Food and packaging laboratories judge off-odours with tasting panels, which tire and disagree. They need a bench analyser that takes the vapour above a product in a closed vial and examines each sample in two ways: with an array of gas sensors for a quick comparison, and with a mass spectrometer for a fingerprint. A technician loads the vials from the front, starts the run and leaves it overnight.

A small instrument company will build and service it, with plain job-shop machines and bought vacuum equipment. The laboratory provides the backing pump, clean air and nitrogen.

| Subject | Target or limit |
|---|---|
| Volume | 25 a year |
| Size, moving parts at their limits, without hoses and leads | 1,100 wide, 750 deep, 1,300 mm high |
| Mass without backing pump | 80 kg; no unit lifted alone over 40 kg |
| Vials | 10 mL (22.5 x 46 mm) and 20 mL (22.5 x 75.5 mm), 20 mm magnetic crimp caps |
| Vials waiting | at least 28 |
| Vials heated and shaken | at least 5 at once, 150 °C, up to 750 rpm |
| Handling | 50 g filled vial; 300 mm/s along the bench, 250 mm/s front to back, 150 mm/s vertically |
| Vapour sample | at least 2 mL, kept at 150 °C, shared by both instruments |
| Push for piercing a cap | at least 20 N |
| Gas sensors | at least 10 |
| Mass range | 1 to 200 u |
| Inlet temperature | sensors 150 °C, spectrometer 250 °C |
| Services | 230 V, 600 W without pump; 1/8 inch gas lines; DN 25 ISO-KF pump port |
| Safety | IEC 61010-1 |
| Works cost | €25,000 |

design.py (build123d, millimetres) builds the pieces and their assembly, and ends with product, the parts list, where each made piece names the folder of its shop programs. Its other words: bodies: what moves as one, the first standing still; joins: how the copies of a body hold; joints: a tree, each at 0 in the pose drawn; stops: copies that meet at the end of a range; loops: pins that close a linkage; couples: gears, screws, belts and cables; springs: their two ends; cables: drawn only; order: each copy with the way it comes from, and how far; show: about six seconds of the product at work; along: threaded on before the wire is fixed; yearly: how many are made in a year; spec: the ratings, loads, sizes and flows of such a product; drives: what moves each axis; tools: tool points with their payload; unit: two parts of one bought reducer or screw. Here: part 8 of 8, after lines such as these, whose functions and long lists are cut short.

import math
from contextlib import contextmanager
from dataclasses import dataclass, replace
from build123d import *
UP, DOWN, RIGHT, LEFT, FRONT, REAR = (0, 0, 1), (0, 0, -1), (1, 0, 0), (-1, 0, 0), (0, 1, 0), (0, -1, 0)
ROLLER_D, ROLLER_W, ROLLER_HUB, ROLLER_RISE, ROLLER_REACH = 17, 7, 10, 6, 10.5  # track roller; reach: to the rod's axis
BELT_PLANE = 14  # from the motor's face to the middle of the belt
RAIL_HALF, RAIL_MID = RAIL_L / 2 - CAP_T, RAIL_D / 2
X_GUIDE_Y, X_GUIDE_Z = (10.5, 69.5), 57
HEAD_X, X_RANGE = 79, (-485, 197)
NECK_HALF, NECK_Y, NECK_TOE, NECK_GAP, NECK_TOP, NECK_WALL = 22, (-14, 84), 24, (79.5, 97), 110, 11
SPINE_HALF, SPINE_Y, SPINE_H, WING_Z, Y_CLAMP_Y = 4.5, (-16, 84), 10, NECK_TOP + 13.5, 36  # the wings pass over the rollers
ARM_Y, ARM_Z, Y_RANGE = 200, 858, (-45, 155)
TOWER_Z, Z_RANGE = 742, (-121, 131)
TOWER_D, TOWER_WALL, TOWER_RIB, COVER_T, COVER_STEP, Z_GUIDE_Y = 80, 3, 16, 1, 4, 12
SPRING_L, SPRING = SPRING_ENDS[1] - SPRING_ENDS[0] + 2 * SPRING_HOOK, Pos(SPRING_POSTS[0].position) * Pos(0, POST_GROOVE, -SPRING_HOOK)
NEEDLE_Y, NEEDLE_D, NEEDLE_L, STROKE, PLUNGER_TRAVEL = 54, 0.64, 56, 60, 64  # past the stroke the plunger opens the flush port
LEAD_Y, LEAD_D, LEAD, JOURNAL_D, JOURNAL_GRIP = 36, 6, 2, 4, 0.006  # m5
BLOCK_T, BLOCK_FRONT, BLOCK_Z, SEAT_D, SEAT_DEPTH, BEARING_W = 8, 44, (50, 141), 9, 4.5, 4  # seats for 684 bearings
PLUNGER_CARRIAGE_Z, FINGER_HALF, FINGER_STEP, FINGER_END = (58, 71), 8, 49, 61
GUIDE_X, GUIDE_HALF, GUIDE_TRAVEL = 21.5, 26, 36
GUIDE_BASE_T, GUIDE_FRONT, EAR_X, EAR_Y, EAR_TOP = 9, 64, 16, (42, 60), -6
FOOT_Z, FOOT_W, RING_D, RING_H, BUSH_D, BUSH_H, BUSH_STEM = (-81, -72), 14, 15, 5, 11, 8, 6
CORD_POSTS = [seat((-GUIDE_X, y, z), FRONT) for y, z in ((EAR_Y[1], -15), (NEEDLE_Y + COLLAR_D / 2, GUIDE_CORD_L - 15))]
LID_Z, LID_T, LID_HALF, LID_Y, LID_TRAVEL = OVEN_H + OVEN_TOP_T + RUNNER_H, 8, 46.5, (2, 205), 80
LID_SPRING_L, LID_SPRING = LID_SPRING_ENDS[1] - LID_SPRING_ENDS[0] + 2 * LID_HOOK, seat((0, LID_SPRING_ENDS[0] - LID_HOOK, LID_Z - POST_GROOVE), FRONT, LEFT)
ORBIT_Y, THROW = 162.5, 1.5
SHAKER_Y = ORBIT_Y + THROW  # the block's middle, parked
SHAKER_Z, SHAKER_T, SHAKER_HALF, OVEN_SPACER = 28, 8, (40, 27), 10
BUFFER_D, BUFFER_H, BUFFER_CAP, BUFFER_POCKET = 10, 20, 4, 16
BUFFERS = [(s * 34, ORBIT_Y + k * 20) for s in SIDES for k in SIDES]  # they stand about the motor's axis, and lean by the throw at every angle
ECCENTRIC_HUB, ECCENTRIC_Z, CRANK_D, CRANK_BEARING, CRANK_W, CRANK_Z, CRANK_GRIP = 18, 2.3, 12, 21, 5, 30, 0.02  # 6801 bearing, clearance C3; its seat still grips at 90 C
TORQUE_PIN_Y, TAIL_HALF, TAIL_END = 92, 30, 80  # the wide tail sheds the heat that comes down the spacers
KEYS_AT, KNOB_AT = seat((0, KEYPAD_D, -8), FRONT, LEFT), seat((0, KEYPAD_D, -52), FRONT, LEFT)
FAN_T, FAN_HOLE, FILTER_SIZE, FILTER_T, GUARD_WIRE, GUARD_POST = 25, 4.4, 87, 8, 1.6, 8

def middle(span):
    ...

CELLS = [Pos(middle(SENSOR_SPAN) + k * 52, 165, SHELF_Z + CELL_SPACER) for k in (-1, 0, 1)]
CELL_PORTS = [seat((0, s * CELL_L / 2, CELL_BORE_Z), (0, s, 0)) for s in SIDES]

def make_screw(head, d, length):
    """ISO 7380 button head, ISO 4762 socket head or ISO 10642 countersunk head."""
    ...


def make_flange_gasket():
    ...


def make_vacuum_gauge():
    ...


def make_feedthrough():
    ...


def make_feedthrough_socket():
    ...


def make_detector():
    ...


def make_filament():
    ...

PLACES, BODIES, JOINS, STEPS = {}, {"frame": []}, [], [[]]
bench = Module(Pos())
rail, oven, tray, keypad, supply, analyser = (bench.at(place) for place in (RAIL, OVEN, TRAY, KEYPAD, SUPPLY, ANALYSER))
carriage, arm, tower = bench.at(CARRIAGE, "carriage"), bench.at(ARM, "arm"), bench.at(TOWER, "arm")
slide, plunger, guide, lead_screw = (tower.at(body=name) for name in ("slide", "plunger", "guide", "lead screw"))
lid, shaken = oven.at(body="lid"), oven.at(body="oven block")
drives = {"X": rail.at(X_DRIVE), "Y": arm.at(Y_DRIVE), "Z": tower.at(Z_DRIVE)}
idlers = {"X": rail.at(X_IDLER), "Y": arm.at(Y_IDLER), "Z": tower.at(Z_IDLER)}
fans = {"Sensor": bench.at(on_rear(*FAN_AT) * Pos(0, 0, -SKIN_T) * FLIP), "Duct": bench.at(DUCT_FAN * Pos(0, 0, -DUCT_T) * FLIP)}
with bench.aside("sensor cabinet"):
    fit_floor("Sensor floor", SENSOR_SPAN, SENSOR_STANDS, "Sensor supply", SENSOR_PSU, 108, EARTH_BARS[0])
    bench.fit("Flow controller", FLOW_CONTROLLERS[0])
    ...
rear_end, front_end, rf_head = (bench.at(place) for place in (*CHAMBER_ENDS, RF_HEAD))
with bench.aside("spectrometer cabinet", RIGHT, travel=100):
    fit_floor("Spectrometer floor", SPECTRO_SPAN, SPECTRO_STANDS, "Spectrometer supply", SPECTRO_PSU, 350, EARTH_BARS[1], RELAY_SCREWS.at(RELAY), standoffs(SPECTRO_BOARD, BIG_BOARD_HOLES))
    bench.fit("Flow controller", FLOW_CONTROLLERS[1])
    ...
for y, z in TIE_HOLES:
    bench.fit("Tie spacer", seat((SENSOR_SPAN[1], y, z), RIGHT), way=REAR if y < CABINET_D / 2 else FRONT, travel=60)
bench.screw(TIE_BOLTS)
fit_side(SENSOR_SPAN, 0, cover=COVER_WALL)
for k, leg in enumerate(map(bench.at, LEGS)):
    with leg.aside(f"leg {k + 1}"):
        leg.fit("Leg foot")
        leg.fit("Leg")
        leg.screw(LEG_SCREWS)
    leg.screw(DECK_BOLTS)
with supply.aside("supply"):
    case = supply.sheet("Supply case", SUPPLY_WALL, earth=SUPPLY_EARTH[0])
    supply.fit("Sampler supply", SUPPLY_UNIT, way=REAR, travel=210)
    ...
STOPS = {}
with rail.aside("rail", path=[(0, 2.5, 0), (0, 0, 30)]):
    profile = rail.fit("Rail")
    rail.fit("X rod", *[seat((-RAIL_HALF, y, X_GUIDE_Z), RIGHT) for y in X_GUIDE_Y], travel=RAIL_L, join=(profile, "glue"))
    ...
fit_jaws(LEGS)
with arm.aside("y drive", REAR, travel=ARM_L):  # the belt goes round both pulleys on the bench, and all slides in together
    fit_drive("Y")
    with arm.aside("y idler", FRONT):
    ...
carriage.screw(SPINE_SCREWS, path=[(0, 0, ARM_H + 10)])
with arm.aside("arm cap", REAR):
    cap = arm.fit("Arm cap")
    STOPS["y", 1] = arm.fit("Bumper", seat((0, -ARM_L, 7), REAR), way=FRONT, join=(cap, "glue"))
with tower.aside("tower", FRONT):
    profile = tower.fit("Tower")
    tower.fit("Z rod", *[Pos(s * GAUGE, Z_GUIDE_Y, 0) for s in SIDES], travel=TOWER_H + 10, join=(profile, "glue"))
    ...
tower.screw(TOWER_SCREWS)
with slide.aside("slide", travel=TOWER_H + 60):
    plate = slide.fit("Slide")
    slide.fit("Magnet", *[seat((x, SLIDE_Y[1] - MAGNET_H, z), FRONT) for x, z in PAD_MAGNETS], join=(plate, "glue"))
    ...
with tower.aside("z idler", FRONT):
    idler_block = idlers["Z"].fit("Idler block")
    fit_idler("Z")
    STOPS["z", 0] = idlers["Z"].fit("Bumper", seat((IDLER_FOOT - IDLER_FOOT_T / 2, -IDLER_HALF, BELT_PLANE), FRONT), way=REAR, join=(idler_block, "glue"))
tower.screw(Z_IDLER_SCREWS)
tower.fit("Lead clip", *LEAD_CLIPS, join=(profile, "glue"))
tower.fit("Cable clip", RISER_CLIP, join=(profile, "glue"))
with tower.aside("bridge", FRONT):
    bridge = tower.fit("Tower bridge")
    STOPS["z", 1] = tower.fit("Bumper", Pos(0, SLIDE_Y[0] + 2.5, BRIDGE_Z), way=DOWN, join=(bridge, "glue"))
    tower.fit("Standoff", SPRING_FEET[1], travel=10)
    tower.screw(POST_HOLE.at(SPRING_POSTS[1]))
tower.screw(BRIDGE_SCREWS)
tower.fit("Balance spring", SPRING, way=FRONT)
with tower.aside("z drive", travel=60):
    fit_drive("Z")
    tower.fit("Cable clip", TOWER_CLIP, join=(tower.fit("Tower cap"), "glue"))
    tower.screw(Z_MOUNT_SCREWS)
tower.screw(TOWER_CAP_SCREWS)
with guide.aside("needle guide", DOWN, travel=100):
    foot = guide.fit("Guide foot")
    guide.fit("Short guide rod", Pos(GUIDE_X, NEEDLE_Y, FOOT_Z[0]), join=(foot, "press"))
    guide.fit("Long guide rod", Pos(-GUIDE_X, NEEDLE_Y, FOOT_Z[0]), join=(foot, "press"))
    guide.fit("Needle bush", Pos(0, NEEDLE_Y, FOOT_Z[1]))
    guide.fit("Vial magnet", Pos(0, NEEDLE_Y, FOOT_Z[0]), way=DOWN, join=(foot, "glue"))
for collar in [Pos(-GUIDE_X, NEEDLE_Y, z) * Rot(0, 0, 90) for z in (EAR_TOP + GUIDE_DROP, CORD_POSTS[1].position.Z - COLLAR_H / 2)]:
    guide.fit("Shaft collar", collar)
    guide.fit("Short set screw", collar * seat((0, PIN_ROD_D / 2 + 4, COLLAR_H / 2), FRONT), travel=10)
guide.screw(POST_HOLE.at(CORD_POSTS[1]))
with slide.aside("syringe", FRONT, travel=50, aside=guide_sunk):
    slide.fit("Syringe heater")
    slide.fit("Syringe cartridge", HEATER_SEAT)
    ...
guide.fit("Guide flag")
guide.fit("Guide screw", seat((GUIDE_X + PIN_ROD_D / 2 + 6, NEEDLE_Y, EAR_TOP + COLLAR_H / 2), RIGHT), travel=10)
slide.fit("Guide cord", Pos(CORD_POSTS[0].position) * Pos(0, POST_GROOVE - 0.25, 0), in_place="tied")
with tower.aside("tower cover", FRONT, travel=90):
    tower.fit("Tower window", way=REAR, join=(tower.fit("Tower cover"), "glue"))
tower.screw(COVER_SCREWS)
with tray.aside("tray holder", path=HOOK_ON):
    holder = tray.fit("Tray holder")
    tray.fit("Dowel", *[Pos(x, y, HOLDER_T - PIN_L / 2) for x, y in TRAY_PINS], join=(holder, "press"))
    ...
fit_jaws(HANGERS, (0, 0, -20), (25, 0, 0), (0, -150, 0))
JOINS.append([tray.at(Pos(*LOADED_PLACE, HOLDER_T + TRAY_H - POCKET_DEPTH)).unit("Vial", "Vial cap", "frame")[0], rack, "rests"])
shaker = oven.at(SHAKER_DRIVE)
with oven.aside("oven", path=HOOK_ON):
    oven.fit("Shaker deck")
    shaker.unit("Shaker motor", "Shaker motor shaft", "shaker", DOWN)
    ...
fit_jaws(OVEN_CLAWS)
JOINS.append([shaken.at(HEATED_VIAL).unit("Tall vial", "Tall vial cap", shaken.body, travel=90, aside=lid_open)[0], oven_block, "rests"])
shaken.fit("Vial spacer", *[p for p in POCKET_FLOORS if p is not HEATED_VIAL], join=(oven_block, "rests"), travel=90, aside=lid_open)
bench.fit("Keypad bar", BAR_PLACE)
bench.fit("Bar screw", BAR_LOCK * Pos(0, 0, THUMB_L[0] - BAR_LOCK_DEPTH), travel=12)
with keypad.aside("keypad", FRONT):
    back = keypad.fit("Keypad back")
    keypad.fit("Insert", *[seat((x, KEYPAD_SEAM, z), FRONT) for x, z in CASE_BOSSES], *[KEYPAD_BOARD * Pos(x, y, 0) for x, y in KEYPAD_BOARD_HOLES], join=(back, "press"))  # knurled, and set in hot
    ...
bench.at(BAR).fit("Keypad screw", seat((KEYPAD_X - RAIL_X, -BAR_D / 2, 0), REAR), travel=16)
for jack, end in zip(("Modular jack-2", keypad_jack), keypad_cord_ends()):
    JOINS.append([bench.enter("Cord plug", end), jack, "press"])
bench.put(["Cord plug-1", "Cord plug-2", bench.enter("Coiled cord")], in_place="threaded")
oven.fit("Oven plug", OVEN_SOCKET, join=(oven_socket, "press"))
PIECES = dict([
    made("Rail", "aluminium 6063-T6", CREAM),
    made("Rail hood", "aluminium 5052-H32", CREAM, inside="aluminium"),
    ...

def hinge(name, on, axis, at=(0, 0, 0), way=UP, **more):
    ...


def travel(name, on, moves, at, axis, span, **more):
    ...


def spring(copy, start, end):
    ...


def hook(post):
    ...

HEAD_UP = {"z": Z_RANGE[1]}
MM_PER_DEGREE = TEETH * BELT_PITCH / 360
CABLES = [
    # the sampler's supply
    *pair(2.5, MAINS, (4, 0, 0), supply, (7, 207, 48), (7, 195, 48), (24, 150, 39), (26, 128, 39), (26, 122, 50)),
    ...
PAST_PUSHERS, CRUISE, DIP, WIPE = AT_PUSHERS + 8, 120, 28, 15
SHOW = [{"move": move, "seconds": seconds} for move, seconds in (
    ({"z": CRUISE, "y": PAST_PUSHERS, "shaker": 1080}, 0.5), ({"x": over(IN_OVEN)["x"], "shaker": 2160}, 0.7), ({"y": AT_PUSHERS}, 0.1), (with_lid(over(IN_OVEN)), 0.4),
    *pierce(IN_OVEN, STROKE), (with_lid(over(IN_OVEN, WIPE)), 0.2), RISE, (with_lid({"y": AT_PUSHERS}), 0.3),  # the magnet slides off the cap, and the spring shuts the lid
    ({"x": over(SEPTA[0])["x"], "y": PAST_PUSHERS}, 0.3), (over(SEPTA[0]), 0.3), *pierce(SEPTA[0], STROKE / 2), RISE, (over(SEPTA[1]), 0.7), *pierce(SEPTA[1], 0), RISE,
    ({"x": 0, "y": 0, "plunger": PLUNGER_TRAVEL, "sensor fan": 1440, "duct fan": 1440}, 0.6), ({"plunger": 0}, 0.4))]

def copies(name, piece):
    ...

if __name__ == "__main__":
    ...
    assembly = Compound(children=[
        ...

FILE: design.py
        *copies("Flange gasket", make_flange_gasket()),  # Flange gasket
        *copies("Vacuum gauge", make_vacuum_gauge()),  # Vacuum gauge
        *copies("Feedthrough", make_feedthrough()),  # Feedthrough
        *copies("Feedthrough socket", make_feedthrough_socket()),  # Feedthrough socket
        *copies("Detector", make_detector()),  # Detector
        *copies("Filament", make_filament()),  # Filament
        *copies("Button screw M3x5", make_screw("Button", 3, 5)),  # Button screw M3x5
        *copies("Button screw M3x6", make_screw("Button", 3, 6)),  # Button screw M3x6
        *copies("Button screw M3x8", make_screw("Button", 3, 8)),  # Button screw M3x8
        *copies("Button screw M3x10", make_screw("Button", 3, 10)),  # Button screw M3x10
        *copies("Button screw M3x12", make_screw("Button", 3, 12)),  # Button screw M3x12
        *copies("Button screw M3x14", make_screw("Button", 3, 14)),  # Button screw M3x14
        *copies("Button screw M3x16", make_screw("Button", 3, 16)),  # Button screw M3x16
        *copies("Button screw M3x18", make_screw("Button", 3, 18)),  # Button screw M3x18
        *copies("Button screw M3x20", make_screw("Button", 3, 20)),  # Button screw M3x20
        *copies("Button screw M3x30", make_screw("Button", 3, 30)),  # Button screw M3x30
        *copies("Button screw M4x8", make_screw("Button", 4, 8)),  # Button screw M4x8
        *copies("Button screw M4x35", make_screw("Button", 4, 35)),  # Button screw M4x35
        *copies("Button screw M4x40", make_screw("Button", 4, 40)),  # Button screw M4x40
        *copies("Button screw M5x10", make_screw("Button", 5, 10)),  # Button screw M5x10
        *copies("Button screw M5x16", make_screw("Button", 5, 16)),  # Button screw M5x16
        *copies("Countersunk screw M3x8", make_screw("Countersunk", 3, 8)),  # Countersunk screw M3x8
        *copies("Countersunk screw M3x10", make_screw("Countersunk", 3, 10)),  # Countersunk screw M3x10
        *copies("Countersunk screw M3x12", make_screw("Countersunk", 3, 12)),  # Countersunk screw M3x12
        *copies("Countersunk screw M3x16", make_screw("Countersunk", 3, 16)),  # Countersunk screw M3x16
        *copies("Countersunk screw M3x20", make_screw("Countersunk", 3, 20)),  # Countersunk screw M3x20
        *copies("Countersunk screw M4x12", make_screw("Countersunk", 4, 12)),  # Countersunk screw M4x12
        *copies("Countersunk screw M4x16", make_screw("Countersunk", 4, 16)),  # Countersunk screw M4x16
        *copies("Countersunk screw M5x20", make_screw("Countersunk", 5, 20)),  # Countersunk screw M5x20
        *copies("Socket screw M2x4", make_screw("Socket", 2, 4)),  # Socket screw M2x4
        *copies("Socket screw M2x6", make_screw("Socket", 2, 6)),  # Socket screw M2x6
        *copies("Socket screw M2x30", make_screw("Socket", 2, 30)),  # Socket screw M2x30
        *copies("Socket screw M3x8", make_screw("Socket", 3, 8)),  # Socket screw M3x8
        *copies("Socket screw M3x12", make_screw("Socket", 3, 12)),  # Socket screw M3x12
        *copies("Socket screw M3x16", make_screw("Socket", 3, 16)),  # Socket screw M3x16
        *copies("Socket screw M3x18", make_screw("Socket", 3, 18)),  # Socket screw M3x18
        *copies("Socket screw M3x20", make_screw("Socket", 3, 20)),  # Socket screw M3x20
        *copies("Socket screw M3x25", make_screw("Socket", 3, 25)),  # Socket screw M3x25
        *copies("Socket screw M3x40", make_screw("Socket", 3, 40)),  # Socket screw M3x40
        *copies("Socket screw M4x8", make_screw("Socket", 4, 8)),  # Socket screw M4x8
        *copies("Socket screw M5x10", make_screw("Socket", 5, 10)),  # Socket screw M5x10
        *copies("Socket screw M5x55", make_screw("Socket", 5, 55)),  # Socket screw M5x55
        *copies("Socket screw M6x20", make_screw("Socket", 6, 20)),  # Socket screw M6x20
        *copies("Socket screw M8x25", make_screw("Socket", 8, 25)),  # Socket screw M8x25
    ])

product = {
    "name": "Alpha MOS Prometheus fingerprint mass spectrometer and sensor array, with XYZ headspace sampler",
    "yearly": 25,
    "pieces": PIECES,
    "bodies": {**BODIES, "frame": []},
    "joins": JOINS,
    "joints": [
        travel("x", "frame", "carriage", carriage.point((0, RAIL_MID, X_GUIDE_Z)), RIGHT, X_RANGE, after={**HEAD_UP, "y": PAST_PUSHERS}),
        travel("y", "carriage", "arm", carriage.point((0, Y_CLAMP_Y, NECK_TOP + ROLLER_RISE)), FRONT, Y_RANGE, after=HEAD_UP),
        travel("z", "arm", "slide", tower.point((0, Z_GUIDE_Y, 190)), UP, Z_RANGE, after={"x": X_RANGE[0]}),
        travel("plunger", "slide", "plunger", tower.point((0, LEAD_Y, middle(PLUNGER_CARRIAGE_Z))), UP, (0, PLUNGER_TRAVEL)),
        travel("needle guide", "slide", "guide", tower.point((0, NEEDLE_Y, EAR_TOP)), UP, (0, GUIDE_TRAVEL)),
        travel("oven lid", "frame", "lid", oven.point((0, middle(LID_Y), LID_Z)), FRONT, (-LID_TRAVEL, 0)),
        *[hinge(f"{axis} pulley", drive.body, drive, (0, 0, BELT_PLANE)) for axis, drive in drives.items()],
        *[hinge(f"{axis} idler", idler.body, idler, (0, 0, BELT_PLANE)) for axis, idler in idlers.items()],
        hinge("lead screw", "slide", tower, (0, LEAD_Y, BLOCK_Z[1])),
        hinge("shaker", "frame", shaker),
        hinge("oven block", "shaker", oven, (0, SHAKER_Y, CRANK_Z + CRANK_W / 2)),
        *[hinge(f"{name.lower()} fan", "frame", fan, (0, 0, FAN_T / 2)) for name, fan in fans.items()],
        hinge("knob", "frame", keypad.at(KNOB_AT)),
    ],
    "stops": [
        *[{"joint": joint, "at": span[end], "between": [copy, STOPS[joint, end]]} for joint, span, copy in (("x", X_RANGE, "Carriage-1"), ("y", Y_RANGE, "Belt post-1"), ("z", Z_RANGE, "Slide-1")) for end in (0, 1)],
        {"joint": "plunger", "at": 0, "between": ["Plunger carriage-1", "Bearing block-1"]},
        {"joint": "plunger", "at": PLUNGER_TRAVEL, "between": ["Lead nut-1", "Bearing block-2"]},
        {"joint": "needle guide", "at": 0, "between": ["Guide flag-1", "Guide block-1"]},
        {"joint": "needle guide", "at": GUIDE_TRAVEL, "between": ["Guide foot-1", "Guide block-1"]},
        *[{"joint": "oven lid", "at": end, "between": ["Oven lid-1", "Shoulder screw-1"]} for end in (-LID_TRAVEL, 0)],
    ],
    "loops": [{"between": ["oven block", "frame"], "type": "slot", "at": oven.point((0, TORQUE_PIN_Y, SHAKER_Z + SHAKER_T / 2)), "axis": list(UP), "along": list(FRONT)}],
    "couples": [
        *[{"follows": f"{axis} pulley", "drive": axis.lower(), "ratio": sense / MM_PER_DEGREE, "between": [f"Pulley-{k + 1}", f"Belt clamp-{k + 1}"], "belt": f"{axis} belt-1"}
          for k, (axis, sense) in enumerate(zip(drives, (1, -1, -1)))],
        *[{"follows": f"{axis} idler", "drive": f"{axis} pulley", "between": [f"Idler-{k + 1}", f"Pulley-{k + 1}"], "belt": f"{axis} belt-1"} for k, axis in enumerate(drives)],
        {"follows": "lead screw", "drive": "plunger", "ratio": -360 / LEAD, "between": ["Lead screw-1", "Lead nut-1"], "unit": True},
    ],
    "springs": [
        spring("Balance spring-1", (slide, SPRING.position), (tower, (SPRING * Pos(0, 0, SPRING_L)).position)),
        spring("Guide cord-1", (slide, hook(CORD_POSTS[0])), (guide, hook(CORD_POSTS[1]))),
        spring("Lid spring-1", (lid, LID_SPRING.position), (oven, (LID_SPRING * Pos(0, 0, LID_SPRING_L)).position)),
        *[spring(copy, (oven, (x, y, SHAKER_Z - BUFFER_H)), (shaken, (x, y + THROW, SHAKER_Z - BUFFER_CAP))) for copy, (x, y) in zip(buffers, BUFFERS)],
    ],
    "drives": [
        {"joint": "x", "by": ["X motor-1", "X motor shaft-1"], "rated": 30, "peak": 60, "speed": 300},
        {"joint": "y", "by": ["Y motor-1", "Y motor shaft-1"], "rated": 25, "peak": 50, "speed": 250},
        {"joint": "z", "by": ["Z motor-1", "Z motor shaft-1"], "rated": 40, "peak": 80, "speed": 150},
        {"joint": "plunger", "by": ["Plunger motor-1", "Plunger motor shaft-1"], "rated": 40, "peak": 80, "speed": 60},
        {"joint": "shaker", "by": ["Shaker motor-1", "Shaker motor shaft-1"], "rated": 0.05, "peak": 0.12, "speed": 4500},
        {"joint": "sensor fan", "by": ["Sensor fan-1", "Sensor fan rotor-1"], "rated": 0.003, "peak": 0.005, "speed": 18000},
        {"joint": "duct fan", "by": ["Duct fan-1", "Duct fan rotor-1"], "rated": 0.01, "peak": 0.015, "speed": 13000},
    ],
    "tools": [{"on": "Vial magnet-1", "at": guide.point((0, NEEDLE_Y, FOOT_Z[0] - RING_H)), "payload_kg": 0.05}],
    "cables": CABLES,
    "order": STEPS[0],
    "show": SHOW,
    "spec": {
        "grams": 70000,  # an estimate, without the fore pump
        "volts": 230,
        "watts": 600,
        "hot": {"Syringe heater-1": 150, "Syringe cartridge-1": 150, "Oven cartridge-1": 200, "Inlet cartridge-1": 150, "Inlet cartridge-2": 250, "Chamber heater-1": 65, "Chamber heater-2": 65},
        "flows": [{"of": "air", "bar": 0.5, "bore": 1.5, **{mouth: bench.at(cell * port).point((0, 0, 9)) for mouth, port in zip(("in", "out"), CELL_PORTS)}} for cell in CELLS[:2]],
    },
}
